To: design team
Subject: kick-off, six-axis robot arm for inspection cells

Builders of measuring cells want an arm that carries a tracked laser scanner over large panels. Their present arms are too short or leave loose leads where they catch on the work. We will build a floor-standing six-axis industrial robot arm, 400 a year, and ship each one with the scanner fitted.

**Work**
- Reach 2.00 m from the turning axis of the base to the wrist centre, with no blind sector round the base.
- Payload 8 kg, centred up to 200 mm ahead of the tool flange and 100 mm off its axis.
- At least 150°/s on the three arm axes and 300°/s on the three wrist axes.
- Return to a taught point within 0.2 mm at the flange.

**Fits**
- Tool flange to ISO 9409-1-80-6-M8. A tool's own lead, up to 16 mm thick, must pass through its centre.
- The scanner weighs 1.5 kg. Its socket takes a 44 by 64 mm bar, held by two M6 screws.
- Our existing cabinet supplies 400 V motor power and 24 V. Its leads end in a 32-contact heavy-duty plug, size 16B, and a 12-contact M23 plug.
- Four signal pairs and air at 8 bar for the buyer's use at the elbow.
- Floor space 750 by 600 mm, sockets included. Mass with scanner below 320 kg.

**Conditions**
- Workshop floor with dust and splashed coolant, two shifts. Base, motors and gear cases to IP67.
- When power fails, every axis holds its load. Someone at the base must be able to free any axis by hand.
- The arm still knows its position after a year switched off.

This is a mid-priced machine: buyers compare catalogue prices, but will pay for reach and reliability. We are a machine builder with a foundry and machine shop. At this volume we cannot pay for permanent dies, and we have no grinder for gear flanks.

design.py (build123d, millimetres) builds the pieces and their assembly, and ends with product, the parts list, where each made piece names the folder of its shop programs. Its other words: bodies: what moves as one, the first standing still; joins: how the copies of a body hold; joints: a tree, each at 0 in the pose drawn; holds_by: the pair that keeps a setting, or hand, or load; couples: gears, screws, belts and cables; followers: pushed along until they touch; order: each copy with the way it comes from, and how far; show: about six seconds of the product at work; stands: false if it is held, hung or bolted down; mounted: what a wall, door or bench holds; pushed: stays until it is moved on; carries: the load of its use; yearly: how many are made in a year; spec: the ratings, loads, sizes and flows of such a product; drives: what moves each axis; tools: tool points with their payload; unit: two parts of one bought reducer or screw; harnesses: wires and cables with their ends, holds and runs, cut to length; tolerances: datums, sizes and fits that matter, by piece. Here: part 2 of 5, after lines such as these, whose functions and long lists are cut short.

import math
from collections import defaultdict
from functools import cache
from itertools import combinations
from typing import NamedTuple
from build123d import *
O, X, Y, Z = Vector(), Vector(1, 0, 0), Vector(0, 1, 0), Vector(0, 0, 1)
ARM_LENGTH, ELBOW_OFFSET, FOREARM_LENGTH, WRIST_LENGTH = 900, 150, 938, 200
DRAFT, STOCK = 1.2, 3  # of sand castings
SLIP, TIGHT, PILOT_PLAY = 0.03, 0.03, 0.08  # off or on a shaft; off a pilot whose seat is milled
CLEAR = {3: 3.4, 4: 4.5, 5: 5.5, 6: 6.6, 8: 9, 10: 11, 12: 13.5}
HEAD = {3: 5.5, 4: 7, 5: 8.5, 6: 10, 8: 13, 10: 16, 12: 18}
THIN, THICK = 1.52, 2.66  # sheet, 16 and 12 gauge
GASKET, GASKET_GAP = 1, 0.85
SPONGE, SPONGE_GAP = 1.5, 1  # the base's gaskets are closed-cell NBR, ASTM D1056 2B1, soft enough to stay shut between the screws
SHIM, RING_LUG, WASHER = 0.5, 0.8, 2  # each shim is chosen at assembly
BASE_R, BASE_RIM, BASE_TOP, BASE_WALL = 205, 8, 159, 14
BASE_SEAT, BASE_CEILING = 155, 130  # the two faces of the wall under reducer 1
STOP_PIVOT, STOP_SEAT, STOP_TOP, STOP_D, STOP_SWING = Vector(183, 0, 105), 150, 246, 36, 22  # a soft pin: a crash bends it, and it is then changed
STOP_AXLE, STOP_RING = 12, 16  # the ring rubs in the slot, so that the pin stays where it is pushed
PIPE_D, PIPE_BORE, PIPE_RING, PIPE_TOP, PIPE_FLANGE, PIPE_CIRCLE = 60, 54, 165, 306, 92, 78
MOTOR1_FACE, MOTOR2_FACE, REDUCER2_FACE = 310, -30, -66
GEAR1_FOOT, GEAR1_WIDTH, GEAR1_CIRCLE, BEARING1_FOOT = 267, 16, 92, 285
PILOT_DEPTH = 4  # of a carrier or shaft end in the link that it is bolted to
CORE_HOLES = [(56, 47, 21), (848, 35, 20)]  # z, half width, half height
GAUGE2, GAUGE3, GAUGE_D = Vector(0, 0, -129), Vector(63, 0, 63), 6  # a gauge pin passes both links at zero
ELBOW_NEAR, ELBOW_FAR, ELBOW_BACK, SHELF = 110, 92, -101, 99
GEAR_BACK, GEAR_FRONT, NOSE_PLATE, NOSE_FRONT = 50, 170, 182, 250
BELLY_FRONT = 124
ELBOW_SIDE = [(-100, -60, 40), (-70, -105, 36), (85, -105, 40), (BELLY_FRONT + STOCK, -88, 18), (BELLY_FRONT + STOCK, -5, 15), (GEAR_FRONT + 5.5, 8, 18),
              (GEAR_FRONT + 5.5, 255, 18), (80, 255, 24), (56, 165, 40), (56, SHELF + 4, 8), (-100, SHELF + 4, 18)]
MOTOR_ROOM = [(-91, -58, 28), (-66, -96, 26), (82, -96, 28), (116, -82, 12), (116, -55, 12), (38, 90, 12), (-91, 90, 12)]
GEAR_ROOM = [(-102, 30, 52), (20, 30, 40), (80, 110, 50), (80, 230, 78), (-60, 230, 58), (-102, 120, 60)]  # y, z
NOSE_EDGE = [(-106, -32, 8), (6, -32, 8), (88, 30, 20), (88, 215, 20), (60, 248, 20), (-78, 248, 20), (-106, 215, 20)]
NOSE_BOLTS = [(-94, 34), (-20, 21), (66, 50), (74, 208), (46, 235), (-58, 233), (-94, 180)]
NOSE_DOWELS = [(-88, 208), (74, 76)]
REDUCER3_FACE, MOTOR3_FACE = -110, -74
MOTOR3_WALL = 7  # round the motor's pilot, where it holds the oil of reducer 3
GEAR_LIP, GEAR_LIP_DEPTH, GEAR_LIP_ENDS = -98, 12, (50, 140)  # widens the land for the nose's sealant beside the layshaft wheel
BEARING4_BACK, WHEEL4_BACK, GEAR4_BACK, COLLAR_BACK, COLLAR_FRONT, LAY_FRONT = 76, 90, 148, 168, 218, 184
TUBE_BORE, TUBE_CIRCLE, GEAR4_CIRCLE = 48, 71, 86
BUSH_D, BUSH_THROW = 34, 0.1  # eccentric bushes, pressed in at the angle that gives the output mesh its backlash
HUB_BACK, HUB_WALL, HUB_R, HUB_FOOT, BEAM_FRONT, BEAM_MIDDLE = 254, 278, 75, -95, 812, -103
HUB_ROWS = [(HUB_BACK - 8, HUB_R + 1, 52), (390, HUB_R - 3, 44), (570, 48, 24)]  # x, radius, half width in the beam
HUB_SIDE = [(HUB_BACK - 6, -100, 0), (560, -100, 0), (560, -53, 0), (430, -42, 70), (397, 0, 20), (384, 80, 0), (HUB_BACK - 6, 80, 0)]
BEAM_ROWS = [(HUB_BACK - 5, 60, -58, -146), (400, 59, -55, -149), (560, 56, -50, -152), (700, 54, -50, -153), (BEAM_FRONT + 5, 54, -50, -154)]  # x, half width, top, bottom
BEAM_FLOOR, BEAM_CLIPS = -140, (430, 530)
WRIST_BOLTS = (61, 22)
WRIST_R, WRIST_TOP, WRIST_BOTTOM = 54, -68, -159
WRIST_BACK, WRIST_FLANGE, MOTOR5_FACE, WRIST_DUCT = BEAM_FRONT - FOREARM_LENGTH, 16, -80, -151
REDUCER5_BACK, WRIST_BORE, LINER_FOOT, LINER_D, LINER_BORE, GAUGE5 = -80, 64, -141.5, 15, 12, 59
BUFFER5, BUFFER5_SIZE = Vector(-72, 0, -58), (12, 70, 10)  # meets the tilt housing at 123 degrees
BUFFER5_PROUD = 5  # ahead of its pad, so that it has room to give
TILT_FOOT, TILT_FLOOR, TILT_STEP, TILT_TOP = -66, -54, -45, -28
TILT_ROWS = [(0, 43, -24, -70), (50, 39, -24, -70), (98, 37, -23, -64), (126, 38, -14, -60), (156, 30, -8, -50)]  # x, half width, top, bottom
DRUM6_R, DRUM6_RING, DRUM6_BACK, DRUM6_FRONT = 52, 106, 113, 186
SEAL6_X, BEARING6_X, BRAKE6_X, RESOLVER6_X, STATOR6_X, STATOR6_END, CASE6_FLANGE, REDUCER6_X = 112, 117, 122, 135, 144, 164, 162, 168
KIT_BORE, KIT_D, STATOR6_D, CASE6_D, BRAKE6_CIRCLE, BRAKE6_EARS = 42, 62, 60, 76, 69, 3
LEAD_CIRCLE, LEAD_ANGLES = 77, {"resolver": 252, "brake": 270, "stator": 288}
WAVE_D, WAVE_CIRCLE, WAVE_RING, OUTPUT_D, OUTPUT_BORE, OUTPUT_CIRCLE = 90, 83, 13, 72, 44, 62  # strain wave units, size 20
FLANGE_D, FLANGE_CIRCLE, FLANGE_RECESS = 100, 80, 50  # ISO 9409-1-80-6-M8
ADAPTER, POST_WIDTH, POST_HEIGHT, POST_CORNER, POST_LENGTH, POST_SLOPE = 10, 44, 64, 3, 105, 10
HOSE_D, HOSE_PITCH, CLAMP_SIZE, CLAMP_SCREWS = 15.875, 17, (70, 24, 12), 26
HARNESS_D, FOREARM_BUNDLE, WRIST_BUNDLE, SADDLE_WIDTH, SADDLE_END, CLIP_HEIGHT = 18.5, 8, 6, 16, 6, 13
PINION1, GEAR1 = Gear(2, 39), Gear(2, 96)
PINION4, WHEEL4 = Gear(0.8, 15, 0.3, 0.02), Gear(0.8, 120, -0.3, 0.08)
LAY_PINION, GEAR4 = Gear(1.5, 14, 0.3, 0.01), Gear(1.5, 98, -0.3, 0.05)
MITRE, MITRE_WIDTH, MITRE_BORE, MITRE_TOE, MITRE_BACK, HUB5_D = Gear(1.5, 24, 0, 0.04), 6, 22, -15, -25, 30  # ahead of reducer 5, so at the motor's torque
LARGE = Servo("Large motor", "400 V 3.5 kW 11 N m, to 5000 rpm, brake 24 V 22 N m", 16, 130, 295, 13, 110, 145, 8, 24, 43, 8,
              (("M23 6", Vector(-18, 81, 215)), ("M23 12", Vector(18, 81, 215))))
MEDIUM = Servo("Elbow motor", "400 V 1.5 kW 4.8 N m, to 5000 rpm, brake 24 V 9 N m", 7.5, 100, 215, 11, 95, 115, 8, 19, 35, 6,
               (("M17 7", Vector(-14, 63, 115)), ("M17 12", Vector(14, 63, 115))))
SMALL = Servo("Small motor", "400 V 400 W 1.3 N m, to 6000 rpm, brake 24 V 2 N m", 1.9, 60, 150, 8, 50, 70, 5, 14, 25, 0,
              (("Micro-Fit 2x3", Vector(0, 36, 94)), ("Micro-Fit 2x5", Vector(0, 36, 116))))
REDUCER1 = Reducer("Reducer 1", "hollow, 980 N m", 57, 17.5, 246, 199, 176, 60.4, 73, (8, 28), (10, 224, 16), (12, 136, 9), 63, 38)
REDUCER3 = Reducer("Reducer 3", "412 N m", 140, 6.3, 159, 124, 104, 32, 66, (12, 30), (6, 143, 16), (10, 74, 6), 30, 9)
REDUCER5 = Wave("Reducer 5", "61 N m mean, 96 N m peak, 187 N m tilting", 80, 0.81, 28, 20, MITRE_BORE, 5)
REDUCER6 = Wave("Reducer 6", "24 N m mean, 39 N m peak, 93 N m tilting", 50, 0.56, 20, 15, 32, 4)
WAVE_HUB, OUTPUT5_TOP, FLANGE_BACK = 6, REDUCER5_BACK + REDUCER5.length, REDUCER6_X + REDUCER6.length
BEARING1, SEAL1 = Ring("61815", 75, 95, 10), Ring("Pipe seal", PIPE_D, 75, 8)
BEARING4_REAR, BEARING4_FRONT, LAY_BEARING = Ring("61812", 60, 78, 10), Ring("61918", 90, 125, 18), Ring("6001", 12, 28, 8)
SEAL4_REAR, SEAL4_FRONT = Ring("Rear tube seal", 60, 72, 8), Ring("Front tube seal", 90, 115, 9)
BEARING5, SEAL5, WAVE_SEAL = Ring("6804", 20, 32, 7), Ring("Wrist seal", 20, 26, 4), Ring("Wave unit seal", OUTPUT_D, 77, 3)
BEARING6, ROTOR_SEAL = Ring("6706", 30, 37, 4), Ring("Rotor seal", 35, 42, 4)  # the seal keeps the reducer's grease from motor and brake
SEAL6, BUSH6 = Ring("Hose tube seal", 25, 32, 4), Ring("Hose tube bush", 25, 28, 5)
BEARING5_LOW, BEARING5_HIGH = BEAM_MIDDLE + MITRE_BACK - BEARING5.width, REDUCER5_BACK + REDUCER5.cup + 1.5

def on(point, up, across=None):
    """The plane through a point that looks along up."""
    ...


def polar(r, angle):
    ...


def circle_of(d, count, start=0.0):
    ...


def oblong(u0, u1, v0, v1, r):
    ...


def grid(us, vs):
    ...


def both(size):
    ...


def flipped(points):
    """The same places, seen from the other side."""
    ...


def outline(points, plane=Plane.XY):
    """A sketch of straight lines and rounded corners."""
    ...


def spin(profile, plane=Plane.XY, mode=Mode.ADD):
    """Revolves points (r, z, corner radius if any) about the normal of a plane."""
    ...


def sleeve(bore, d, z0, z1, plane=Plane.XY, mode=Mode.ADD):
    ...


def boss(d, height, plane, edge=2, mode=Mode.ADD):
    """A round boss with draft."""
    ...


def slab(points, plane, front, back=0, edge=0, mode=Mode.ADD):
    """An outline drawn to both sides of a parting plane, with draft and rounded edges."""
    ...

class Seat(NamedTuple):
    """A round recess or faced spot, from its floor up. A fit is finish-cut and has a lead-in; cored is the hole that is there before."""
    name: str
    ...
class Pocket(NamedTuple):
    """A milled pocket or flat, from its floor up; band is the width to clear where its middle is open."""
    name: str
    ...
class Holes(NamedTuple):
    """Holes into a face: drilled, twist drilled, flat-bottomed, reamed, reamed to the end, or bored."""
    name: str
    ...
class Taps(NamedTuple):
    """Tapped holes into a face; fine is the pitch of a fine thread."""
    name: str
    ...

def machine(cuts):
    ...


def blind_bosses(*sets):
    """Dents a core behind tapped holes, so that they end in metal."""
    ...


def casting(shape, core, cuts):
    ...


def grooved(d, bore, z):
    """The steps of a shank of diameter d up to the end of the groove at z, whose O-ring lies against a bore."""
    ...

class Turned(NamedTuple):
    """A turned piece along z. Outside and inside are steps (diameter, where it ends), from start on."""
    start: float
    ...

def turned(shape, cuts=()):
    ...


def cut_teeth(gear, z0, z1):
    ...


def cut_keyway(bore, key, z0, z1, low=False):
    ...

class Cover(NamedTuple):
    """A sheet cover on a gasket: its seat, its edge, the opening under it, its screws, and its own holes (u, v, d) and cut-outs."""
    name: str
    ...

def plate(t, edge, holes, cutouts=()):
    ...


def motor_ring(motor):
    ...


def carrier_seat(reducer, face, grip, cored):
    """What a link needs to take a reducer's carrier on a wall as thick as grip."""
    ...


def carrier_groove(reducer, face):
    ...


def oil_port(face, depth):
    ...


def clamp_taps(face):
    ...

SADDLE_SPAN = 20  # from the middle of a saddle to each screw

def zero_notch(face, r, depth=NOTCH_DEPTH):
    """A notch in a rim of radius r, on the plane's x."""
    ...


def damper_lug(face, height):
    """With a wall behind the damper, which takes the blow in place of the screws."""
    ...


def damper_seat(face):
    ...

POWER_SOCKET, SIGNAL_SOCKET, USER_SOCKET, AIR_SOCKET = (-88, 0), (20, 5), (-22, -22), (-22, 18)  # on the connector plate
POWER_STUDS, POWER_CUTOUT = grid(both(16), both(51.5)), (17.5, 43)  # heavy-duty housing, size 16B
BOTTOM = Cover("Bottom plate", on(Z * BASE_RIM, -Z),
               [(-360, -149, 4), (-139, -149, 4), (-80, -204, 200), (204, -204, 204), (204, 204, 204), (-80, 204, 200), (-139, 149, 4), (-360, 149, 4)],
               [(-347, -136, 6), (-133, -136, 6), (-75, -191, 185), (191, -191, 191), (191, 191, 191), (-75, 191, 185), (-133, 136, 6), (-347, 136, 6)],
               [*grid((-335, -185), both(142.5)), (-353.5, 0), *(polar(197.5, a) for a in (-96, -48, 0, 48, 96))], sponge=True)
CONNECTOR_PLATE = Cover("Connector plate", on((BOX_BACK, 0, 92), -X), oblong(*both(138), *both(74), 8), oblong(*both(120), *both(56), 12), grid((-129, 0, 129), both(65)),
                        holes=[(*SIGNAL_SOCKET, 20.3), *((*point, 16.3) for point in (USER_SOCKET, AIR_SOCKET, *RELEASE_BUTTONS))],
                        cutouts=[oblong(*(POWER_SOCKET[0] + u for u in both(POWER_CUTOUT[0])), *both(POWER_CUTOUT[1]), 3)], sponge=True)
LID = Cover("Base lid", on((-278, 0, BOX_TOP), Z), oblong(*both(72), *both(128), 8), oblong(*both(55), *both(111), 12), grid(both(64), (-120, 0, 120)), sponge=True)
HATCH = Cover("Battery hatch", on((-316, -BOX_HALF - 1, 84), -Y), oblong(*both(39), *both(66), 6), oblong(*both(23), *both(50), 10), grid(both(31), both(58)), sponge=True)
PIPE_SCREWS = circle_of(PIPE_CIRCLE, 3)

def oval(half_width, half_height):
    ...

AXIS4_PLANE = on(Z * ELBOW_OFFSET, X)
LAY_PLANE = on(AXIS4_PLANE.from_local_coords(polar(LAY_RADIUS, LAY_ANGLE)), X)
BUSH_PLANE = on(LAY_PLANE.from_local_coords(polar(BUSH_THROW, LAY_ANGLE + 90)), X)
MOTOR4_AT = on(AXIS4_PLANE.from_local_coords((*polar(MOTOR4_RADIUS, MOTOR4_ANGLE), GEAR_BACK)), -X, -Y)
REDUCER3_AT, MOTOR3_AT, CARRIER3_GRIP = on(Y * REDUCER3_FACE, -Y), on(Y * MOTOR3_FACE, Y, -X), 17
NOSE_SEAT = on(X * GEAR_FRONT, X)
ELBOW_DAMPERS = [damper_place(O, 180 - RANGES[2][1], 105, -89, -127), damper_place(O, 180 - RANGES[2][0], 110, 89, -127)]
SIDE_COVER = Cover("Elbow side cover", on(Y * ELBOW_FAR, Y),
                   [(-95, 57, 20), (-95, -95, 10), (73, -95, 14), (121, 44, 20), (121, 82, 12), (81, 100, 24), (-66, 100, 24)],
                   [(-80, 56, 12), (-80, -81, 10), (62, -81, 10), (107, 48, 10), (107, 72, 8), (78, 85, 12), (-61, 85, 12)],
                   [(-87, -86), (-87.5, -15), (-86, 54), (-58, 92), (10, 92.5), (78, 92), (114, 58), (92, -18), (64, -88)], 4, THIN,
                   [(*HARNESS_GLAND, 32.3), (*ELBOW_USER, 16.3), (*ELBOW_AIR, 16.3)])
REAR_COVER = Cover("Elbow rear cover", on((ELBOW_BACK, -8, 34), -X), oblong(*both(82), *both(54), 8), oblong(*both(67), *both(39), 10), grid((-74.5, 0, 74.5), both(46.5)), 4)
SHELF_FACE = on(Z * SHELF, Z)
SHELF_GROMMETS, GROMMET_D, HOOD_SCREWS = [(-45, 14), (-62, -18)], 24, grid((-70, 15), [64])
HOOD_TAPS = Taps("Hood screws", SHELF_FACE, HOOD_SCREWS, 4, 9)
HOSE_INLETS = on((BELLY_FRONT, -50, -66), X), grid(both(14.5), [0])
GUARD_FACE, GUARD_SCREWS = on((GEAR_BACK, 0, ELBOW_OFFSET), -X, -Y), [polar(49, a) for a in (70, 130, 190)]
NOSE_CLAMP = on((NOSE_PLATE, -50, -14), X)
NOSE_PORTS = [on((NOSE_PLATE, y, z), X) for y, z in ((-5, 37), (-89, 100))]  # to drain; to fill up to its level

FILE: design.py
@cache
def elbow_shape():
    with BuildPart() as part:
        slab(ELBOW_SIDE, Plane.XZ, ELBOW_NEAR, edge=14)
        slab(ELBOW_SIDE, Plane.XZ, 0, ELBOW_FAR + STOCK, 6)
        for y, way in ((-ELBOW_NEAR, 1), (ELBOW_FAR + STOCK, -1)):  # broad chamfers along the top of the gear case
            extrude(outline([(y - 5 * way, 218, 0), (y + 33 * way, 260, 0), (y - 5 * way, 260, 0)], Plane.YZ), 200, mode=Mode.SUBTRACT)
        spin([(0, GEAR_BACK - 5), (59, GEAR_BACK - STOCK, 2), (61, 90), (0, 90)], AXIS4_PLANE)
        slab(oblong(GEAR_BACK - 5, 70, 90, 168, 6), Plane.XZ, 103)  # pad for motor 4
        slab(oblong(ELBOW_BACK - 5, -90, -26, 93, 5), Plane.XZ, 93, 77)  # pad for the rear cover
        slab(oblong(66, 120, 167, 181, 5), Plane.XZ, ELBOW_NEAR + 5, edge=2)  # rib on the gear case
        for x, z in ((BELLY_FRONT - 2, -93), (-92, -62)):  # lugs on the belly
            slab(oblong(x - 12, x + 12, z - 9, z + 9, 5), Plane.XZ, ELBOW_NEAR - 14, edge=2)
        boss(124, 12, REDUCER3_AT.offset(PILOT_DEPTH + STOCK - 12))
        for face in ELBOW_DAMPERS:
            damper_lug(face, 21)
    return part.part


@cache
def elbow_core():
    """Motor room and gear room, with their prints."""
    with BuildPart() as part:
        slab(MOTOR_ROOM, Plane.XZ, ELBOW_NEAR - 10, ELBOW_FAR - 11, 8)
        slab(oblong(*both(51), *both(51), 12), MOTOR3_AT.offset(-30), 30 + STOCK, mode=Mode.SUBTRACT)
        boss(MEDIUM.pilot + 2 * MOTOR3_WALL, 29, MOTOR3_AT.offset(-30), mode=Mode.SUBTRACT)  # ends just below the motor's face
        slab(SIDE_COVER.opening, SIDE_COVER.seat.offset(-18), 50)
        boss(60, 48, on((40, ELBOW_FAR - 14, 40), -Y), 5)  # room for the tool holder
        extrude(outline(GEAR_ROOM, Plane.YZ.offset(BEARING4_BACK + STOCK)), GEAR_FRONT + 6 - BEARING4_BACK - STOCK)
        slab(oblong(GEAR_FRONT - GEAR_LIP_DEPTH, GEAR_FRONT + GEAR_LIP_DEPTH, *GEAR_LIP_ENDS, 3), Plane.XZ.offset(ELBOW_NEAR), 0, ELBOW_NEAR + GEAR_LIP, 2, Mode.SUBTRACT)
        slab(oblong(GEAR_FRONT + STOCK, GEAR_FRONT + 45, 22, 238, 6), Plane.XZ, 104, 84)
        blind_bosses(REAR_COVER.taps, SIDE_COVER.taps, HOOD_TAPS)
    return part.part


MOTOR4_CORNER = Pocket("Foot of the face for motor 4", SHELF_FACE, oblong(GEAR_BACK - 21, GEAR_BACK, -122, 106, 10), 21)
MOTOR4_TAPS = Taps("Screws of motor 4", MOTOR4_AT, motor_ring(SMALL), SMALL.screw, 10)
ELBOW_FIXTURE = Taps("Fixture holes", on(Y * -ELBOW_NEAR, -Y), circle_of(142, 4), 5, 12)  # hold it on the mill, and are plugged afterwards
ELBOW_CUTS = [
    *carrier_seat(REDUCER3, REDUCER3_AT, CARRIER3_GRIP, 0), carrier_groove(REDUCER3, REDUCER3_AT), ELBOW_FIXTURE, Seat("Way for the input gear", REDUCER3_AT.offset(-20), 36, 20),
    *(cut for face in ELBOW_DAMPERS for cut in damper_seat(face)), Holes("Gauge hole", on(GAUGE3 - Y * ELBOW_NEAR, -Y), [(0, 0)], GAUGE_D, 8),
    Pocket("Side face", SIDE_COVER.seat, oblong(-112, 190, -250, 118, 26), STOCK + 1), SIDE_COVER.taps,
    Pocket("Face for motor 3", MOTOR3_AT, oblong(*both(52), *both(52), 12), STOCK + 1),
    Seat("Pilot of motor 3", on(Y * (REDUCER3_FACE + CARRIER3_GRIP), Y), MEDIUM.pilot, MOTOR3_FACE - REDUCER3_FACE - CARRIER3_GRIP, 0, True),
    Taps("Screws of motor 3", MOTOR3_AT, motor_ring(MEDIUM), MEDIUM.screw, 16),
    Pocket("Face for the nose", NOSE_SEAT, oblong(-125, 110, -8, 270, 26), 7, 70),
    Taps("Nose screws", NOSE_SEAT, NOSE_BOLTS, 8, 20), Holes("Nose dowels", NOSE_SEAT, NOSE_DOWELS, 8, 10, "reamed"),
    Seat("Face behind the tube", AXIS4_PLANE.offset(BEARING4_BACK), 96, STOCK + 1), Seat("Face behind the layshaft", LAY_PLANE.offset(BEARING4_BACK), 44, STOCK + 1),
    Seat("Rear tube bearing", AXIS4_PLANE.offset(BEARING4_BACK - BEARING4_REAR.width - SHIM), BEARING4_REAR.d, BEARING4_REAR.width + SHIM, 0, True),
    Seat("Rear layshaft bush", BUSH_PLANE.offset(BEARING4_BACK - LAY_BEARING.width - SHIM), BUSH_D, LAY_BEARING.width + SHIM, 0, True),
    Seat("Relief behind that bearing", LAY_PLANE.offset(BEARING4_BACK - LAY_BEARING.width - 2), 23, 2),
    Holes("Pilot of motor 4", on(MOTOR4_AT.offset(GEAR_BACK - BEARING4_BACK - STOCK).origin, X), [(0, 0)], SMALL.pilot, 34, "bored"),
    Pocket("Face for motor 4", GUARD_FACE, oblong(-70, 115, SHELF + 20 - ELBOW_OFFSET, 70, 10), 6),
    Seat("Rear tube seal", GUARD_FACE.offset(-17), SEAL4_REAR.d, 17, 0, True), Taps("Guard screws", GUARD_FACE, GUARD_SCREWS, 4, 9),
    Pocket("Rear cover seat", REAR_COVER.seat, oblong(*both(100), *both(74), 26), 7), Pocket("Rear opening", REAR_COVER.seat.offset(-14), REAR_COVER.opening, 14), REAR_COVER.taps,
    Pocket("Shelf", SHELF_FACE, oblong(-116, GEAR_BACK - 10, -122, 106, 10), 5), Holes("Grommets", SHELF_FACE, SHELF_GROMMETS, GROMMET_D, 12), HOOD_TAPS,
    Holes("Hose gland seats", HOSE_INLETS[0].offset(STOCK + 1), HOSE_INLETS[1], 30, STOCK + 1, "flat"), Taps("Hose glands", *HOSE_INLETS, 20, 14, 1.5),
]


def make_elbow_housing():
    return casting(elbow_shape(), elbow_core(), [*ELBOW_CUTS, MOTOR4_CORNER, MOTOR4_TAPS])


@cache
def nose_shape():
    parting = GEAR_FRONT - STOCK
    with BuildPart() as part:
        slab(NOSE_EDGE, Plane.YZ.offset(parting), NOSE_PLATE + 2 - parting, edge=2)
        boss(148, NOSE_FRONT + STOCK - parting, AXIS4_PLANE.offset(parting), 5)
        for u, v in circle_of(150, 6, 30):
            boss(22, NOSE_FRONT - 2 - parting, on(AXIS4_PLANE.from_local_coords((u, v, parting)), X), 5)
        boss(50, 50, LAY_PLANE.offset(parting), 6)
    return part.part


@cache
def nose_core():
    with BuildPart() as part:
        spin([(0, GEAR_FRONT - 35), (55, GEAR_FRONT - 35), (56, GEAR_FRONT - STOCK), (53, NOSE_FRONT + 30), (0, NOSE_FRONT + 30)], AXIS4_PLANE)
    return part.part


NOSE_CUTS = [
    Pocket("Joint face", on(X * GEAR_FRONT, -X, -Y), oblong(-104, 122, -48, 264, 26), STOCK + 2),
    Seat("Front tube bearing", on((COLLAR_FRONT + BEARING4_FRONT.width, 0, ELBOW_OFFSET), -X), BEARING4_FRONT.d, COLLAR_FRONT + BEARING4_FRONT.width - GEAR_FRONT, 104, True),
    Seat("Front layshaft bush", on(BUSH_PLANE.offset(LAY_FRONT + LAY_BEARING.width).origin, -X), BUSH_D, LAY_FRONT + LAY_BEARING.width - GEAR_FRONT, 0, True),
    Seat("Relief behind that bearing", on(LAY_PLANE.offset(LAY_FRONT + LAY_BEARING.width + 2).origin, -X), 23, 2),
    Holes("Screw holes", on(X * GEAR_FRONT, -X), flipped(NOSE_BOLTS), CLEAR[8], 15), Holes("Dowel holes", on(X * GEAR_FRONT, -X), flipped(NOSE_DOWELS), 8.02, 15, "reamed"),
    Seat("Front face", AXIS4_PLANE.offset(NOSE_FRONT), 160, STOCK + 1, 104), Seat("Front tube seal", AXIS4_PLANE.offset(NOSE_FRONT - 15), SEAL4_FRONT.d, 15, 104, True),
    Holes("Screw seats", on(X * (NOSE_PLATE + STOCK), X), NOSE_BOLTS, 16, STOCK, "flat"),
    Pocket("Hose clamp seat", NOSE_CLAMP, oblong(*both(42), -24, 18, 10), STOCK), clamp_taps(NOSE_CLAMP),
    *(cut for face in NOSE_PORTS for cut in oil_port(face, 13)), zero_notch(AXIS4_PLANE.offset(NOSE_FRONT), 73),
]


def make_gear_case_nose():
    return casting(nose_shape(), nose_core(), NOSE_CUTS)


# ======== Forearm ========

FOREARM_COVER = Cover("Forearm cover", on((724, 0, -163), -Z), oblong(*both(82), *both(41), 8), oblong(*both(68), *both(27), 10), grid((-75, 0, 75), both(34)), 4, THIN,
                      [(u, v, 4) for u, v in grid(both(60), both(20))])  # drain holes
EQUIPMENT_TAPS = Taps("Equipment holes", on(Z * -50, Z), grid((635, 740), both(36)), 5, 10)
WRIST_JOINT = on((BEAM_FRONT, 0, BEAM_MIDDLE), X)
WRIST_SCREWS, WRIST_DOWELS = grid(*map(both, WRIST_BOLTS)), grid(both(WRIST_BOLTS[0] - 4), [0])
TUBE_SCREWS, TUBE_DOWEL = circle_of(TUBE_CIRCLE, 6), [polar(TUBE_CIRCLE / 2, 90)]


def beam_section(x, half, top, bottom, r=20):
    """Across a beam that is parted at y = 0: crowned above and below, with full corners."""
    fall = half / 20
    side = [(half, top - fall, r), (half, bottom + fall, r)]
    return outline([(0, top, 0), *side, (0, bottom, 0), *((-u, v, r) for u, v, r in side[::-1])], Plane.YZ.offset(x))


def hub_section(x, r, half):
    """Across the forearm's hub: round about axis 4, and running down into the beam."""
    tangent = math.atan2(HUB_FOOT, half) + math.acos(r / math.hypot(HUB_FOOT, half))
    corner = r * (1 - math.sin(tangent)) / math.cos(tangent)
    return outline([(half, HUB_FOOT, 5), (corner, r, r), (-corner, r, r), (-half, HUB_FOOT, 5)], Plane.YZ.offset(x))


@cache
def forearm_shape():
    with BuildPart() as part:
        loft([hub_section(*row) for row in HUB_ROWS])
        slab(HUB_SIDE, Plane.XZ, 80, 80, mode=Mode.INTERSECT)
        with BuildPart():  # beam, with the flange for the wrist
            loft([beam_section(*row) for row in BEAM_ROWS])
            loft([beam_section(x, half, BEAM_MIDDLE + 35, BEAM_MIDDLE - 35, 6) for x, half in ((762, 53), (780, 69), (BEAM_ROWS[-1][0], 69))], ruled=True)
            slab(oblong(HUB_BACK - 4, BEAM_FRONT + 4, -200, 0, 0), Plane.XZ, 80, 80, mode=Mode.INTERSECT)
        slab([(262, -117, 4), (545, -119, 10), (562, -131, 14), (602, -126, 22), (602, -73, 22), (262, -73, 4)], Plane.XZ, 61, 61, 1.5)  # flat along each flank
        slab([(630, -140, 0), (640, -168, 4), (BEAM_FRONT + STOCK, -168, 0), (BEAM_FRONT + STOCK, -140, 0)], Plane.XZ, 43, 43)  # pad for the cover
        for x in BEAM_CLIPS:
            boss(18, 12, on((x, 0, BEAM_FLOOR - 4), -Z))
    return part.part


@cache
def forearm_core():
    """The room inside hub and beam, with its prints."""
    with BuildPart() as part:
        loft([outline(oblong(*both(half), BEAM_FLOOR, top, 14), Plane.YZ.offset(x)) for x, half, top in ((HUB_WALL + STOCK, 53, -65), (560, 49, -58), (790, 47, -58))], ruled=True)
        loft([hub_section(HUB_WALL + STOCK, HUB_R - 7, 44), hub_section(378, HUB_R - 10, 38)], ruled=True)
        spin([(0, 210), (21, 211), (22, 440), (0, 441)], Plane.YZ)
        extrude(outline([(300, -90, 0), (500, -90, 0), (500, -60, 0), (420, -52, 40), (376, -10, 0), (300, -10, 0)], Plane.XZ), 36, both=True)
        slab(oblong(780, BEAM_FRONT + 40, BEAM_FLOOR + 2, -57, 5), Plane.XZ, 42, 42, 3)
        slab(oblong(780, BEAM_FRONT + 40, WRIST_DUCT - 6, -130, 4), Plane.XZ, 9, 9)
        slab(oblong(780, BEAM_FRONT + 40, -149, -130, 2), Plane.XZ, 21, 21)  # way in for the terminal box of motor 5
        slab(oblong(660, 790, -158, -130, 4), Plane.XZ, 24, 24)
        blind_bosses(EQUIPMENT_TAPS)
    return part.part


TUBE_SCREW_WAYS = Holes("Ways to the tube screws", on(X * 440, X), TUBE_SCREWS, 15, 90)
TUBE_SCREW_FACE = Seat("Face under the tube screws", on(X * HUB_WALL, X), TUBE_CIRCLE + HEAD[8] + 1, 6, TUBE_BORE)
FOREARM_CUTS = [
    Pocket("Rear face", on(X * HUB_BACK, -X), oblong(*both(90), -90, 162, 26), 8),
    Seat("Pilot for the tube", on(X * (HUB_BACK + PILOT_DEPTH), -X), BEARING4_FRONT.bore + SLIP, PILOT_DEPTH, 40, True),
    Seat("Cable way", on(X * (HUB_WALL + 4), -X), TUBE_BORE, HUB_WALL - HUB_BACK, 40),
    Holes("Tube screws", on(X * (HUB_BACK + PILOT_DEPTH), -X), TUBE_SCREWS, CLEAR[8], 24), Holes("Tube dowel", on(X * (HUB_BACK + PILOT_DEPTH), -X), flipped(TUBE_DOWEL), 8.02, 11, "reamed"),
    Pocket("Front face", WRIST_JOINT, oblong(*both(80), *both(80), 26), 5, 50),
    Taps("Wrist screws", WRIST_JOINT, WRIST_SCREWS, 6, 16), Holes("Wrist dowels", WRIST_JOINT, WRIST_DOWELS, 8, 10, "reamed"),
    Pocket("Cover seat", FOREARM_COVER.seat, oblong(*both(104), *both(56), 26), 6), Pocket("Cover opening", FOREARM_COVER.seat.offset(-24), FOREARM_COVER.opening, 24), FOREARM_COVER.taps,
    Holes("Cable clip seats", on(Z * (BEAM_FLOOR - 17), -Z), grid(BEAM_CLIPS, [0]), 12, 5, "flat"), Holes("Cable clip screws", on(Z * (BEAM_FLOOR - 12), -Z), grid(BEAM_CLIPS, [0]), CLEAR[4], 13),
    EQUIPMENT_TAPS, zero_notch(on(X * HUB_BACK, -X, Z), HUB_R),
]


def make_forearm():
    return casting(forearm_shape(), forearm_core(), [*FOREARM_CUTS, TUBE_SCREW_WAYS, TUBE_SCREW_FACE])


# ======== Wrist housing and tilt housing ========

WRIST_COVER = Cover("Wrist cover", on(Z * WRIST_BOTTOM, -Z), oblong(*both(52), *both(52), 52), oblong(*both(38), *both(38), 38), circle_of(90, 4, 45), 4, THIN)
WRIST_FACE, MOTOR5_AT = on((WRIST_BACK, 0, BEAM_MIDDLE), -X, -Y), on((MOTOR5_FACE, 0, BEAM_MIDDLE), -X, Y)
REDUCER5_AT, REDUCER6_AT, BUFFER5_SEAT = on(Z * REDUCER5_BACK, Z), Plane.YZ.offset(REDUCER6_X), on(BUFFER5, Z)
WAVE_SCREWS = {REDUCER5: [polar(WAVE_CIRCLE / 2, 22.5 * (k + 0.5)) for k in range(-7, 7)], REDUCER6: circle_of(WAVE_CIRCLE, 6)}  # none over the way for the mitre gear
OUTPUT_SCREWS = {REDUCER5: circle_of(OUTPUT_CIRCLE, 8, 22.5), REDUCER6: circle_of(OUTPUT_CIRCLE, 6)}
BUFFER5_SCREWS, SEAL5_FLOOR = grid([0], both(14)), BEARING5_LOW - SHIM - SEAL5.width
DUCT_MOUTH, DUCT_D = on((WRIST_BACK, 0, WRIST_DUCT), -X), 10


@cache
def wrist_shape():
    with BuildPart() as part:
        spin([(0, WRIST_BOTTOM - 6), (WRIST_R, WRIST_BOTTOM - 2, 3), (WRIST_R, WRIST_TOP + 2), (0, WRIST_TOP + 6)])
        with BuildPart():  # flange
            extrude(beam_section(WRIST_BACK - 10, 71, BEAM_MIDDLE + 55, BEAM_MIDDLE - 58, 39), 50, dir=X)
            slab(oblong(WRIST_BACK - 4, WRIST_BACK + WRIST_FLANGE + STOCK, -200, 0, 0), Plane.XZ, 80, 80, mode=Mode.INTERSECT)
        spin([(0, WRIST_BACK), (52, WRIST_BACK), (55, -98, 12), (50, -70, 8), (42, -62, 4), (46, -54, 4), (36, -24), (0, -24)], on(Z * BEAM_MIDDLE, X))
        slab(oblong(WRIST_BACK, -30, WRIST_DUCT - 8, -135, 4), Plane.XZ, 10, 10, 3)  # keel round the cable duct
        slab(oblong(45, 66, BEAM_MIDDLE - 2, BEAM_MIDDLE + 8, 3), Plane.XZ, 6, 6, 2)  # zero mark of axis 5
        slab(oblong(BUFFER5.X - 9, BUFFER5.X + BUFFER5_SIZE[0] / 2 - BUFFER5_PROUD, -80, BUFFER5.Z + STOCK, 3), Plane.XZ, BUFFER5_SIZE[1] / 2, BUFFER5_SIZE[1] / 2)
        boss(20, 16, on((-94, 0, -58), Z))
    return part.part


@cache
def wrist_core():
    with BuildPart() as part:
        floor, step = BEAM_MIDDLE + MITRE_BACK + STOCK, REDUCER5_BACK + STOCK
        spin([(0, floor), (WRIST_BORE / 2 - STOCK, floor, 3), (WRIST_BORE / 2 - STOCK, step, 3), (WAVE_D / 2 - STOCK, step, 3), (WAVE_D / 2 - STOCK, -35), (0, -34)])
        spin([(0, 3), (38, 3, 3), (38, 80), (0, 81)], MOTOR5_AT)
    return part.part


WRIST_CUTS = [
    Seat("Top face", on(Z * WRIST_TOP, Z), 128, 18, 76), Seat("Reducer pilot", REDUCER5_AT, WAVE_D, WRIST_TOP - REDUCER5_BACK, 56, True),
    Seat("Gear room", on(Z * (BEAM_MIDDLE + MITRE_BACK), Z), WRIST_BORE, REDUCER5_BACK - BEAM_MIDDLE - MITRE_BACK), Taps("Reducer screws", REDUCER5_AT, WAVE_SCREWS[REDUCER5], 3, 8),
    Seat("Lower bearing", on(Z * (BEARING5_LOW - SHIM), Z), BEARING5.d, BEARING5.width + SHIM, 0, True), Seat("Lower seal", on(Z * SEAL5_FLOOR, Z), SEAL5.d, SEAL5.width, 0, True, False),
    Holes("Guide for the liner", on(Z * SEAL5_FLOOR, Z), [(0, 0)], LINER_D + 0.5, SEAL5_FLOOR - LINER_FOOT + 0.2, "flat"),
    Pocket("Buffer seat", BUFFER5_SEAT, oblong(-BUFFER5_SIZE[0] / 2, 18, *both(52), 10), 9), Taps("Buffer screws", BUFFER5_SEAT, BUFFER5_SCREWS, 4, 9),
    Holes("Gauge hole", on(Z * (BEAM_MIDDLE + 9), Z), [(GAUGE5, 0)], 4, 12),
    Seat("Cover seat", WRIST_COVER.seat, 2 * WRIST_R + 4, 8), Seat("Cable room", WRIST_COVER.seat.offset(-15), 76, 15), WRIST_COVER.taps,
    Seat("Cable way", WRIST_COVER.seat.offset(-19), LINER_BORE, 4, 0, True),
    Pocket("Joint face", WRIST_FACE, oblong(*both(84), *both(72), 26), 5, 50), Seat("Motor room", MOTOR5_AT, 82, MOTOR5_FACE - WRIST_BACK),
    Seat("Pilot of motor 5", MOTOR5_AT.offset(-8), SMALL.pilot, 8, 0, True), Seat("Way for the mitre gear", MOTOR5_AT.offset(-58), 40, 50),
    Taps("Screws of motor 5", MOTOR5_AT, motor_ring(SMALL), SMALL.screw, 10), Holes("Cable duct", DUCT_MOUTH, [(0, 0)], DUCT_D, 92),
    Holes("Screw holes", WRIST_FACE, WRIST_SCREWS, CLEAR[6], WRIST_FLANGE + 3), Holes("Dowel holes", WRIST_FACE, WRIST_DOWELS, 8.02, 11, "reamed"),
    Holes("Screw seats", on((WRIST_BACK + WRIST_FLANGE + STOCK, 0, BEAM_MIDDLE), X), WRIST_SCREWS, 12, STOCK, "flat"),
]


def make_wrist_housing():
    return casting(wrist_shape(), wrist_core(), WRIST_CUTS)


TILT_COVER = Cover("Tilt cover", on(Z * TILT_TOP, Z), [(-41, -44, 39), (104, -30, 5), (104, 30, 5), (-41, 44, 39)], [(-21, -22, 20), (97, -18, 10), (97, 18, 10), (-21, 22, 20)],
                   [(-35, 0), *grid([30], both(28)), *grid([88], both(25))], 3, THIN)
TILT_CLIP, TILT_UNDER = 70, on(Z * TILT_FOOT, -Z)


@cache
def tilt_shape():
    with BuildPart() as part:
        spin([(0, TILT_FOOT - 7), (52, TILT_FOOT - 2), (52, TILT_FOOT + 6, 3), (44, TILT_FOOT + 12, 5), (44, TILT_TOP + STOCK, 3), (0, TILT_TOP + 7)])
        loft([beam_section(*row, 9) for row in TILT_ROWS])
        spin([(0, DRUM6_BACK - 2), (DRUM6_R, DRUM6_BACK + 2, 6), (DRUM6_R, DRUM6_FRONT + 2), (0, DRUM6_FRONT + 6)], Plane.YZ)
        spin([(0, DRUM6_RING - 1), (21, DRUM6_RING + 0.5, 2), (23, DRUM6_BACK + 2), (0, DRUM6_BACK + 2)], Plane.YZ)
        slab([(118, -45, 0), (132, -77, 5), (184, -75, 5), (184, -45, 0)], Plane.XZ, 20, 20, 3)  # chin under the drum
    return part.part


@cache
def tilt_core():
    with BuildPart() as part:
        floor, step = BEARING6_X + BEARING6.width + STOCK, CASE6_FLANGE + STOCK
        spin([(0, floor), (CASE6_D / 2 - STOCK, floor, 3), (CASE6_D / 2 - STOCK, step, 2), (WAVE_D / 2 - 4, step, 2), (WAVE_D / 2 - 4, DRUM6_FRONT + 7),
              (30, DRUM6_FRONT + 8), (30, DRUM6_FRONT + 50), (0, DRUM6_FRONT + 51)], Plane.YZ)
    return part.part


TILT_CUTS = [
    Seat("Foot", TILT_UNDER, 150, 8), Seat("Room for the reducer's screws", TILT_UNDER.offset(-3), WAVE_D + 2, 3),
    Seat("Pilot for reducer 5", on(Z * OUTPUT5_TOP, -Z), OUTPUT_D + SLIP, OUTPUT5_TOP - TILT_FOOT - 3, 0, True), Seat("Way for the cap", on(Z * (OUTPUT5_TOP + 8), -Z), 35, 8),
    Holes("Screws of reducer 5", on(Z * OUTPUT5_TOP, -Z), OUTPUT_SCREWS[REDUCER5], CLEAR[REDUCER5.screw], 8), Holes("Gauge hole", TILT_UNDER, [(GAUGE5, 0)], 4, 6),
    Holes("Cable clip screw", TILT_UNDER, [(TILT_CLIP, 0)], CLEAR[4], 13), Holes("Its head", TILT_UNDER, [(TILT_CLIP, 0)], 9, 4, "flat"),
    Pocket("Cover seat", TILT_COVER.seat, oblong(-56, DRUM6_RING - 1.5, *both(56), 10), 12), Pocket("Cable channel", on(Z * TILT_STEP, Z), TILT_COVER.opening, TILT_TOP - TILT_STEP),
    Pocket("Well for the clip", on(Z * TILT_FLOOR, Z), oblong(48, 84, *both(16), 6), TILT_STEP - TILT_FLOOR), TILT_COVER.taps,
    Holes("Screw heads", TILT_COVER.seat, OUTPUT_SCREWS[REDUCER5], 10, TILT_TOP - TILT_STEP, "flat"),
    Seat("Front face", Plane.YZ.offset(DRUM6_FRONT), 112, 6, 62), Seat("Reducer pilot", Plane.YZ.offset(CASE6_FLANGE), WAVE_D, DRUM6_FRONT - CASE6_FLANGE, 62, True),
    Seat("Motor room", Plane.YZ.offset(BEARING6_X + BEARING6.width), CASE6_D + 0.5, CASE6_FLANGE - BEARING6_X - BEARING6.width),
    Seat("Rotor bearing", Plane.YZ.offset(BEARING6_X - SHIM), BEARING6.d, BEARING6.width + SHIM, 0, True),
    Seat("Hose tube seal", Plane.YZ.offset(SEAL6_X), SEAL6.d, BEARING6_X - SHIM - SEAL6_X, 0, True, False), Seat("Hose tube bush", Plane.YZ.offset(SEAL6_X - 8), BUSH6.d, 8, 0, True),
    Holes("Ways for the leads", Plane.YZ.offset(CASE6_FLANGE), [polar(LEAD_CIRCLE / 2, a) for a in LEAD_ANGLES.values()], 9, 73),
    Taps("Reducer screws", Plane.YZ.offset(CASE6_FLANGE), WAVE_SCREWS[REDUCER6], 3, 8), zero_notch(Plane.YZ.offset(DRUM6_FRONT), DRUM6_R),
]


def make_tilt_housing():
    return casting(tilt_shape(), tilt_core(), TILT_CUTS)



PIPE = Turned(BASE_CEILING - 5, [(PIPE_FLANGE, BASE_CEILING), *grooved(PIPE_D, REDUCER1.bore, PIPE_RING), (PIPE_D, PIPE_TOP)], [(PIPE_BORE, PIPE_TOP)])
PIPE_CUTS = [Holes("Screw holes", on(Z * PIPE.start, -Z), PIPE_SCREWS, CLEAR[5], 6)]
STOP_PIN = Turned(-16, [*grooved(STOP_D - 0.4, STOP_D, STOP_RING), (STOP_D, STOP_TOP - STOP_PIVOT.Z)])
STOP_PIN_CUTS = [Holes("Eye", on(X * STOP_D / 2, X), [(0, 0)], STOP_AXLE + 0.2, STOP_D + 1)]
CENTRE_GEAR = Turned(GEAR1_FOOT, [(GEAR1.tip, GEAR1_FOOT + GEAR1_WIDTH), (80, BEARING1_FOOT), (BEARING1.bore, BEARING1_FOOT + BEARING1.width)],
                     [(76, GEAR1_FOOT + 5), (66, BEARING1_FOOT + BEARING1.width)])
GEAR1_SCREWS = circle_of(GEAR1_CIRCLE, 6)
CENTRE_GEAR_CUTS = [Holes("Screw heads", on(Z * (GEAR1_FOOT + GEAR1_WIDTH), Z), GEAR1_SCREWS, 10, 6, "flat"),
                    Holes("Screw holes", on(Z * (GEAR1_FOOT + GEAR1_WIDTH - 6), Z), GEAR1_SCREWS, CLEAR[5], GEAR1_WIDTH - 5)]
MOTOR1_PINION = Turned(GEAR1_FOOT - 1 - MOTOR1_FACE, [(PINION1.tip, GEAR1_FOOT + GEAR1_WIDTH + 1 - MOTOR1_FACE), (42, -8)], [(LARGE.shaft - TIGHT, -8)])
TUBE = Turned(GEAR_BACK - 3, [(BEARING4_REAR.bore, BEARING4_BACK), (65, GEAR4_BACK), (70 - SLIP, COLLAR_BACK), (100, COLLAR_FRONT), (BEARING4_FRONT.bore, HUB_BACK + PILOT_DEPTH)],
              [(TUBE_BORE, HUB_BACK + PILOT_DEPTH)])

GEAR4_SCREWS, GEAR4_DOWEL = circle_of(GEAR4_CIRCLE, 6), [polar(GEAR4_CIRCLE / 2, 90)]
TUBE_CUTS = [Taps("Forearm screws", on(Z * TUBE.end, Z), TUBE_SCREWS, 8, 18), Holes("Forearm dowel", on(Z * TUBE.end, Z), TUBE_DOWEL, 8, 10, "reamed"),
             Taps("Gear screws", on(Z * COLLAR_BACK, -Z), GEAR4_SCREWS, 6, 13), Holes("Gear dowel", on(Z * COLLAR_BACK, -Z), flipped(GEAR4_DOWEL), 8, 11, "reamed to the end")]
TUBE_GEAR = Turned(GEAR4_BACK, [(GEAR4.tip, COLLAR_BACK)], [(70, COLLAR_BACK)])
TUBE_GEAR_CUTS = [Holes("Screw holes", on(Z * COLLAR_BACK, Z), GEAR4_SCREWS, CLEAR[6], 21), Holes("Dowel hole", on(Z * COLLAR_BACK, Z), GEAR4_DOWEL, 8.02, 21, "reamed")]
LAY_SEAT, KEY, WHEEL4_FRONT = 15, 5, WHEEL4_BACK + 20
LAYSHAFT = Turned(BEARING4_BACK - LAY_BEARING.width, [(LAY_BEARING.bore, BEARING4_BACK), (LAY_SEAT + TIGHT, WHEEL4_FRONT), (18, GEAR4_BACK - 1), (LAY_PINION.tip, COLLAR_BACK + 1),
                                                      (17, LAY_FRONT), (LAY_BEARING.bore, LAY_FRONT + LAY_BEARING.width)])
KEY_SEAT, KEY_OUTLINE = on((LAY_SEAT / 2 - 3, 0, WHEEL4_BACK + 10), X), oblong(*both(KEY / 2), *both(8), KEY / 2)
LAYSHAFT_CUTS = [Pocket("Key seat", KEY_SEAT, KEY_OUTLINE, 3.5)]
LAY_WHEEL = Turned(WHEEL4_BACK, [(WHEEL4.tip, WHEEL4_BACK + 10), (30, WHEEL4_FRONT)], [(LAY_SEAT, WHEEL4_FRONT)])
LAY_BUSH = Turned(0, [(BUSH_D + TIGHT, LAY_BEARING.width + SHIM)], [(LAY_BEARING.d - 2, LAY_BEARING.width + SHIM)])
LAY_BUSH_CUTS = [Seat("Eccentric bore", on((BUSH_THROW, 0, -0.5), Z), LAY_BEARING.d, LAY_BUSH.end + 0.5, LAY_BEARING.d - 2, True)]
# The hubs on the small motors are shrunk on, and locked by a set screw on the shaft's flat
MOTOR_HUB, MOTOR_HUB_BORE, SET_SCREW_AT = (26, -7), [(0, -SMALL.shaft_length), (SMALL.shaft - TIGHT, -7)], -15
MOTOR_HUB_CUTS = [Taps("Set screw", on((MOTOR_HUB[0] / 2, 0, SET_SCREW_AT), X), [(0, 0)], 5, 9)]
MOTOR4_PINION = Turned(GEAR_BACK - WHEEL4_BACK - 11, [(PINION4.tip, GEAR_BACK - WHEEL4_BACK + 1), (10, -28), MOTOR_HUB], MOTOR_HUB_BORE)
MOTOR5_SPINDLE = Turned(MOTOR5_FACE - MITRE_TOE, [(MITRE_BORE + TIGHT, MOTOR5_FACE - MITRE_BACK + SHIM), MOTOR_HUB], MOTOR_HUB_BORE)
SEAL5_HIGH = BEARING5_HIGH + BEARING5.width + SHIM
TILT_SHAFT = Turned(SEAL5_FLOOR + 0.5, [(BEARING5.bore, BEAM_MIDDLE + MITRE_BACK), (MITRE_BORE + TIGHT, BEAM_MIDDLE + MITRE_TOE), (24, REDUCER5_BACK + WAVE_HUB),
                                        (REDUCER5.bore + TIGHT, BEARING5_HIGH), (BEARING5.bore, SEAL5_HIGH + 3.5)], [(LINER_D + 1.5, SEAL5_HIGH + 3.5)], 0.3)
WRIST_CAP = Turned(BEARING5_HIGH - 0.5, [(OUTPUT_BORE + TIGHT, OUTPUT5_TOP), (34, TILT_STEP + 1)],
                   [(BEARING5.d, SEAL5_HIGH), (SEAL5.d, SEAL5_HIGH + SEAL5.width), (LINER_D - 0.1, TILT_STEP + 1)])
ROTOR_SHAFT = Turned(BEARING6_X, [(BEARING6.bore, BEARING6_X + BEARING6.width), (REDUCER6.bore + TIGHT, STATOR6_END), (ROTOR_SEAL.bore, REDUCER6_X + WAVE_HUB),
                                  (REDUCER6.bore + TIGHT, FLANGE_BACK - BEARING6.width), (BEARING6.bore, FLANGE_BACK)], [(SEAL6.bore + 1, FLANGE_BACK)], 0.3)
LOW_KEY, ROTOR_KEYS = 3, {"Rotor key": (143, 36), "Wave generator key": (179, 8)}  # middle and length
ROTOR_SHAFT_CUTS = [Pocket(name, on((REDUCER6.bore / 2 - 1.9, 0, z), X), oblong(*both(KEY / 2), *both(length / 2), KEY / 2), 2.1) for name, (z, length) in ROTOR_KEYS.items()]
CASE6_SEAL, BRAKE6_SCREWS = REDUCER6_X + 0.5, circle_of(BRAKE6_CIRCLE, 3, 90)
MOTOR6_CASE = Turned(RESOLVER6_X, [(CASE6_D, CASE6_FLANGE), (WAVE_D - SLIP, REDUCER6_X), (47, REDUCER6_X + WAVE_HUB - 1)],
                     [(KIT_D, STATOR6_X - 1), (STATOR6_D, STATOR6_END), (56, STATOR6_END + 1), (ROTOR_SEAL.bore + 1, CASE6_SEAL), (ROTOR_SEAL.d, REDUCER6_X + WAVE_HUB - 1)])
MOTOR6_CASE_CUTS = [Holes("Screw holes", on(Z * CASE6_FLANGE, -Z), WAVE_SCREWS[REDUCER6], CLEAR[3], 7), Taps("Brake screws", on(Z * RESOLVER6_X, -Z), flipped(BRAKE6_SCREWS), 3, 7),
                    *(Pocket(f"Slot for the {part}'s leads", on(Z * z, -Z, Vector(polar(1, LEAD_ANGLES[part]))), oblong(22, 46, *both(6.5), 6), z - RESOLVER6_X)
                      for part, z in (("resolver", STATOR6_X - 1), ("stator", STATOR6_X + 8)))]
HOSE_TUBE_SEAT, RECESS_FLOOR = 28, WRIST_LENGTH - 5
HOSE_TUBE = Turned(DRUM6_RING - 1, [(SEAL6.bore - SLIP, FLANGE_BACK + 1), (HOSE_TUBE_SEAT + TIGHT, RECESS_FLOOR - 1.5), (30.5, RECESS_FLOOR)], [(22, RECESS_FLOOR)])  # turns with the tool
TOOL_FLANGE = Turned(FLANGE_BACK - BEARING6.width, [(OUTPUT_BORE - SLIP, FLANGE_BACK), (FLANGE_D, WRIST_LENGTH)],
                     [(BEARING6.d, FLANGE_BACK), (34, FLANGE_BACK + 1), (HOSE_TUBE_SEAT, RECESS_FLOOR - 1.5), (31, RECESS_FLOOR), (FLANGE_RECESS, WRIST_LENGTH)])
TOOL_SCREWS, TOOL_DOWEL = circle_of(FLANGE_CIRCLE, 6, 30), [(FLANGE_CIRCLE / 2, 0)]
TOOL_FLANGE_CUTS = [Holes("Screw heads", on(Z * WRIST_LENGTH, Z), OUTPUT_SCREWS[REDUCER6], 8, 5, "flat"), Holes("Screw holes", on(Z * RECESS_FLOOR, Z), OUTPUT_SCREWS[REDUCER6], CLEAR[4], 8),
                    Taps("Tool screws", on(Z * WRIST_LENGTH, Z), TOOL_SCREWS, 8, 15), Holes("Tool dowel", on(Z * WRIST_LENGTH, Z), TOOL_DOWEL, 8, 13, "reamed"),
                    zero_notch(on(Z * FLANGE_BACK, -Z), FLANGE_D / 2)]
HOSE_WAY = 18  # on from the hollow wrist, and out at the post's far side
ADAPTER_PLATE = Turned(-4, [(FLANGE_RECESS - SLIP, 0), (FLANGE_D - 2, ADAPTER)], [(HOSE_WAY + 2, ADAPTER)])
ADAPTER_SCREWS, POST_SCREWS = [p for p in TOOL_SCREWS if abs(p[0]) > 1], grid(both(12), both(14))
ADAPTER_CUTS = [Holes("Flange screw heads", on(Z * ADAPTER, Z), ADAPTER_SCREWS, 14, 4, "flat"), Holes("Flange screws", on(Z * (ADAPTER - 4), Z), ADAPTER_SCREWS, CLEAR[8], 7),
                Holes("Dowel hole", on(Z * ADAPTER, Z), TOOL_DOWEL, 8.02, ADAPTER + 1, "reamed"),
                Holes("Post screw heads", on(Z * -4, -Z), POST_SCREWS, 11, 7, "flat"), Holes("Post screws", on(Z * 3, -Z), POST_SCREWS, CLEAR[6], 8)]
POST_AT = Pos(ADAPTER, 0, -3) * Rot(0, POST_SLOPE, 0)
POST_CROSS = grid((POST_LENGTH - 12,), both(18))
POST_FOOT = Plane(POST_AT.inverse() * on(X * ADAPTER, -X).location)
POST_CUTS = [Taps("Plate screws", POST_FOOT, POST_SCREWS, 6, 16), Taps("Scanner screws", on(Y * POST_WIDTH / 2, Y), POST_CROSS, 6, 16),
             Holes("Hose way", POST_FOOT, [(0, 0)], HOSE_WAY, 50, "twist drilled"),
             Holes("Its way out", on(POST_FOOT.offset(-42).origin + Y * POST_WIDTH / 2, Y), [(0, 0)], HOSE_WAY + 6, POST_WIDTH / 2, "twist drilled")]


def gear(blank, teeth, z0, z1, cuts=(), key=0):
    with BuildPart() as part:
        blank.revolve()
        machine(cuts)
        if key:
            cut_keyway(round(blank.inside[0][0]), key, blank.start, blank.end)
        cut_teeth(teeth, z0, z1)
    return part.part


def make_cable_pipe():
    return turned(PIPE, PIPE_CUTS)


def make_stop_pin():
    return turned(STOP_PIN, STOP_PIN_CUTS)


def make_centre_gear():
    return gear(CENTRE_GEAR, GEAR1, GEAR1_FOOT, GEAR1_FOOT + GEAR1_WIDTH, CENTRE_GEAR_CUTS)


def make_motor_1_pinion():
    return gear(MOTOR1_PINION, PINION1, MOTOR1_PINION.start, MOTOR1_PINION.outside[0][1], key=LARGE.key)


def make_forearm_tube():
    return turned(TUBE, TUBE_CUTS)


def make_tube_gear():
    return gear(TUBE_GEAR, GEAR4, GEAR4_BACK, COLLAR_BACK, TUBE_GEAR_CUTS)


def make_layshaft():
    return gear(LAYSHAFT, LAY_PINION, GEAR4_BACK - 1, COLLAR_BACK + 1, LAYSHAFT_CUTS)


def make_layshaft_wheel():
    return gear(LAY_WHEEL, WHEEL4, WHEEL4_BACK, LAY_WHEEL.outside[0][1], key=KEY)


def make_motor_4_pinion():
    return gear(MOTOR4_PINION, PINION4, MOTOR4_PINION.start, MOTOR4_PINION.outside[0][1], MOTOR_HUB_CUTS)


def make_layshaft_bush():
    return turned(LAY_BUSH, LAY_BUSH_CUTS)


def make_motor_5_spindle():
    return turned(MOTOR5_SPINDLE, MOTOR_HUB_CUTS)


def make_tilt_shaft():
    return turned(TILT_SHAFT)


def make_wrist_cap():
    return turned(WRIST_CAP)


def make_wrist_liner():
    """Turns with the tilt housing, and keeps the harness from the fast tilt shaft."""
    with BuildPart() as part:
        sleeve(LINER_BORE, LINER_D, LINER_FOOT, WRIST_CAP.end)
    return part.part


def make_rotor_shaft():
    return turned(ROTOR_SHAFT, ROTOR_SHAFT_CUTS)


def make_motor_6_case():
    return turned(MOTOR6_CASE, MOTOR6_CASE_CUTS)


def make_hose_tube():
    return turned(HOSE_TUBE)


def make_tool_flange():
    return turned(TOOL_FLANGE, TOOL_FLANGE_CUTS)


def make_adapter_plate():
    return turned(ADAPTER_PLATE, ADAPTER_CUTS)


def make_adapter_post():
    with BuildPart() as part:
        with BuildSketch(Plane.YZ.offset(POST_LENGTH)):
            RectangleRounded(POST_WIDTH, POST_HEIGHT, POST_CORNER)
        extrude(amount=-POST_LENGTH - POST_HEIGHT)
        split(bisect_by=POST_FOOT, keep=Keep.BOTTOM)
        machine(POST_CUTS)
    return part.part


# ======== Clamps, sheet metal, gaskets and boards ========

CLAMP_CUTS = [Holes("Screw heads", on(O, -Z), grid(both(CLAMP_SCREWS), [0]), 10, 5.5, "flat"), Holes("Screw holes", on(Z * 5.5, -Z), grid(both(CLAMP_SCREWS), [0]), CLEAR[5], 8)]


def make_hose_clamp_half():
    with BuildPart() as part:
        Box(*CLAMP_SIZE, align=(Align.CENTER, Align.CENTER, Align.MIN))
        with BuildSketch(Plane.XZ):
            with Locations(grid(both(HOSE_PITCH / 2), [CLAMP_SIZE[2]])):
                Circle(HOSE_D / 2)
        extrude(amount=CLAMP_SIZE[1], both=True, mode=Mode.SUBTRACT)
        machine(CLAMP_CUTS)
    return part.part


def make_harness_saddle():
    """A strap that holds the trunk or a conduit down on a seat."""
    r, end = HARNESS_D / 2, SADDLE_SPAN + SADDLE_END
    under = [(end, 0, 0), (r, 0, 2 * THIN), (r, HARNESS_D, r)]
    over = [(r + THIN, HARNESS_D + THIN, r + THIN), (r + THIN, THIN, THIN), (end, THIN, 0)]
    mirrored = lambda side: [(-u, v, radius) for u, v, radius in side[::-1]]
    with BuildPart() as part:
        extrude(outline(under + mirrored(under) + mirrored(over) + over, Plane.XZ), SADDLE_WIDTH / 2, both=True)
        with Locations(grid(both(SADDLE_SPAN), [0])):
            Hole(CLEAR[5] / 2)
    return part.part


HOOD_X, HOOD_FOOT, HOOD_WALL, HOOD_HEIGHT, HOOD_EAVE, HOOD_CORNER = (-96, 42), 76, 50, 79, -36, 6


def make_cable_hood():
    with BuildPart() as part:
        extrude(outline([(HOOD_FOOT, 0, 0), (HOOD_FOOT, THIN, 0), (HOOD_WALL, THIN, THIN), (HOOD_WALL, HOOD_HEIGHT, 2 * THIN), (HOOD_EAVE, HOOD_HEIGHT, 0),
                         (HOOD_EAVE, HOOD_HEIGHT - THIN, 0), (HOOD_WALL - THIN, HOOD_HEIGHT - THIN, THIN), (HOOD_WALL - THIN, 0, 2 * THIN)], Plane.YZ.offset(HOOD_X[0])), HOOD_X[1] - HOOD_X[0])
        upright = part.edges().filter_by(Axis.Z).group_by(Axis.Y)
        fillet(upright[0] + upright[-1], HOOD_CORNER)
        with Locations(HOOD_SCREWS):
            Hole(CLEAR[4] / 2)
    return part.part


BASE_SADDLE = on((-150, 0, BASE_RIM - SPONGE_GAP), Z, Y)
BOARD_HEIGHT, BOARD_T = 12, 1.6
BOARDS = {"Measuring board": ((-278, 48), (100, 120)), "Brake board": ((-278, -73), (90, 70))}  # middle and size; all their screws lie under the lid
BATTERY_STUDS = grid([0], both(38))


def board_holes(name):
    return grid(*(both(side / 2 - 4.5) for side in BOARDS[name][1]))


SPACER_PLACES = [(x + u, y + v) for name, ((x, y), _) in BOARDS.items() for u, v in board_holes(name)]
EARTH_STUD = (-315, -25)
SADDLE_STUDS = grid([BASE_SADDLE.origin.X], both(SADDLE_SPAN))
BOTTOM_CUTS = [Holes("Spacer studs", Plane.XY.offset(THICK), flipped(SPACER_PLACES), 3, THICK + 2),
               Holes("Saddle and earth studs", Plane.XY.offset(THICK), flipped([*SADDLE_STUDS, EARTH_STUD]), 5, THICK + 2)]
CONNECTOR_CUTS = [Holes("Power socket studs", Plane.XY.offset(THICK), [(POWER_SOCKET[0] + u, v) for u, v in POWER_STUDS], 4, THICK + 2)]
HATCH_CUTS = [Holes("Battery studs", Plane.XY.offset(THICK), BATTERY_STUDS, 3, THICK + 2)]
GUARD = (THICK, [(38, -40, 3), (38, 58, 20), (-58, 58, 58), (-58, -40, 20)], [(0, 0, BEARING4_REAR.bore + 4), *((u, v, CLEAR[4]) for u, v in GUARD_SCREWS)])


def motor_section(motor, more=0.0):
    """A motor's body: square, with its corners notched for the screws."""
    side, notch = motor.side / 2 + more, motor.circle / 2 / math.sqrt(2) - HEAD[motor.screw] / 2 - 1 + more
    quarter = [(side, notch, 2), (notch, notch, HEAD[motor.screw] / 2), (notch, side, 2)]
    return [(u * c - v * s, u * s + v * c, r) for c, s in circle_of(2, 4) for u, v, r in quarter]


SIDE_COVER = SIDE_COVER._replace(cutouts=[motor_section(MEDIUM, 1)])
MOTOR3_COLLAR = (GASKET, motor_section(MEDIUM, 3), [], [motor_section(MEDIUM, -0.8)])  # its lip shuts the gap round the motor
CORE_PLUGS = [(THIN, oval(width - 0.5, height - 0.5), []) for _, width, height in CORE_HOLES]


def drilled_plate(cover, cuts):
    with BuildPart() as part:
        add(plate(*cover.blank))
        machine(cuts)
    return part.part


def make_bottom_plate():
    return drilled_plate(BOTTOM, BOTTOM_CUTS)


def make_connector_plate():
    return drilled_plate(CONNECTOR_PLATE, CONNECTOR_CUTS)


def make_battery_hatch():
    return drilled_plate(HATCH, HATCH_CUTS)


def make_base_lid():
    return plate(*LID.blank)


def make_elbow_side_cover():
    return plate(*SIDE_COVER.blank)


def make_elbow_rear_cover():
    return plate(*REAR_COVER.blank)


def make_forearm_cover():
    return plate(*FOREARM_COVER.blank)


def make_wrist_cover():
    return plate(*WRIST_COVER.blank)


def make_tilt_cover():
    return plate(*TILT_COVER.blank)


def make_tube_guard():
    return plate(*GUARD)


def make_motor_3_collar():
    return plate(*MOTOR3_COLLAR)


def make_lower_core_plug():
    return plate(*CORE_PLUGS[0])


def make_upper_core_plug():
    return plate(*CORE_PLUGS[1])


def make_bottom_plate_gasket():
    return plate(*BOTTOM.gasket)


def make_connector_plate_gasket():
    return plate(*CONNECTOR_PLATE.gasket)


def make_base_lid_gasket():
    return plate(*LID.gasket)


def make_battery_hatch_gasket():
    return plate(*HATCH.gasket)


def make_elbow_side_cover_gasket():
    return plate(*SIDE_COVER.gasket)


def make_elbow_rear_cover_gasket():
    return plate(*REAR_COVER.gasket)


def make_forearm_cover_gasket():
    return plate(*FOREARM_COVER.gasket)


def make_wrist_cover_gasket():
    return plate(*WRIST_COVER.gasket)


def make_tilt_cover_gasket():
    return plate(*TILT_COVER.gasket)


def board_edge(name):
    length, width = BOARDS[name][1]
    return oblong(*both(length / 2), *both(width / 2), 2)


def board(name):
    return plate(BOARD_T, board_edge(name), [(u, v, 3.2) for u, v in board_holes(name)])


def make_measuring_board():
    return board("Measuring board")


def make_brake_board():
    return board("Brake board")


# ======== Bought parts ========

def hexagon(across, z0, z1, mode=Mode.ADD):
    extrude(outline([(u, v, 0) for u, v in circle_of(across / math.cos(math.pi / 6), 6)], Plane.XY.offset(z0)), z1 - z0, mode=mode)


def round_part(*sleeves):
    """Rings (bore, diameter, from, to) on one axis."""
    with BuildPart() as part:
        for sizes in sleeves:
            sleeve(*sizes)
    return part.part


def make_cap_screw(m, length):
    with BuildPart() as part:
        spin([(0, -length), (0.4 * m, -length), (m / 2, 0.1 * m - length), (m / 2, 0), (HEAD[m] / 2, 0), (HEAD[m] / 2, 0.9 * m), (0.45 * HEAD[m], m), (0, m)])
        hexagon({3: 2.5, 4: 3, 5: 4, 6: 5, 8: 6, 10: 8, 12: 10}[m], 0.45 * m, m, Mode.SUBTRACT)
    return part.part
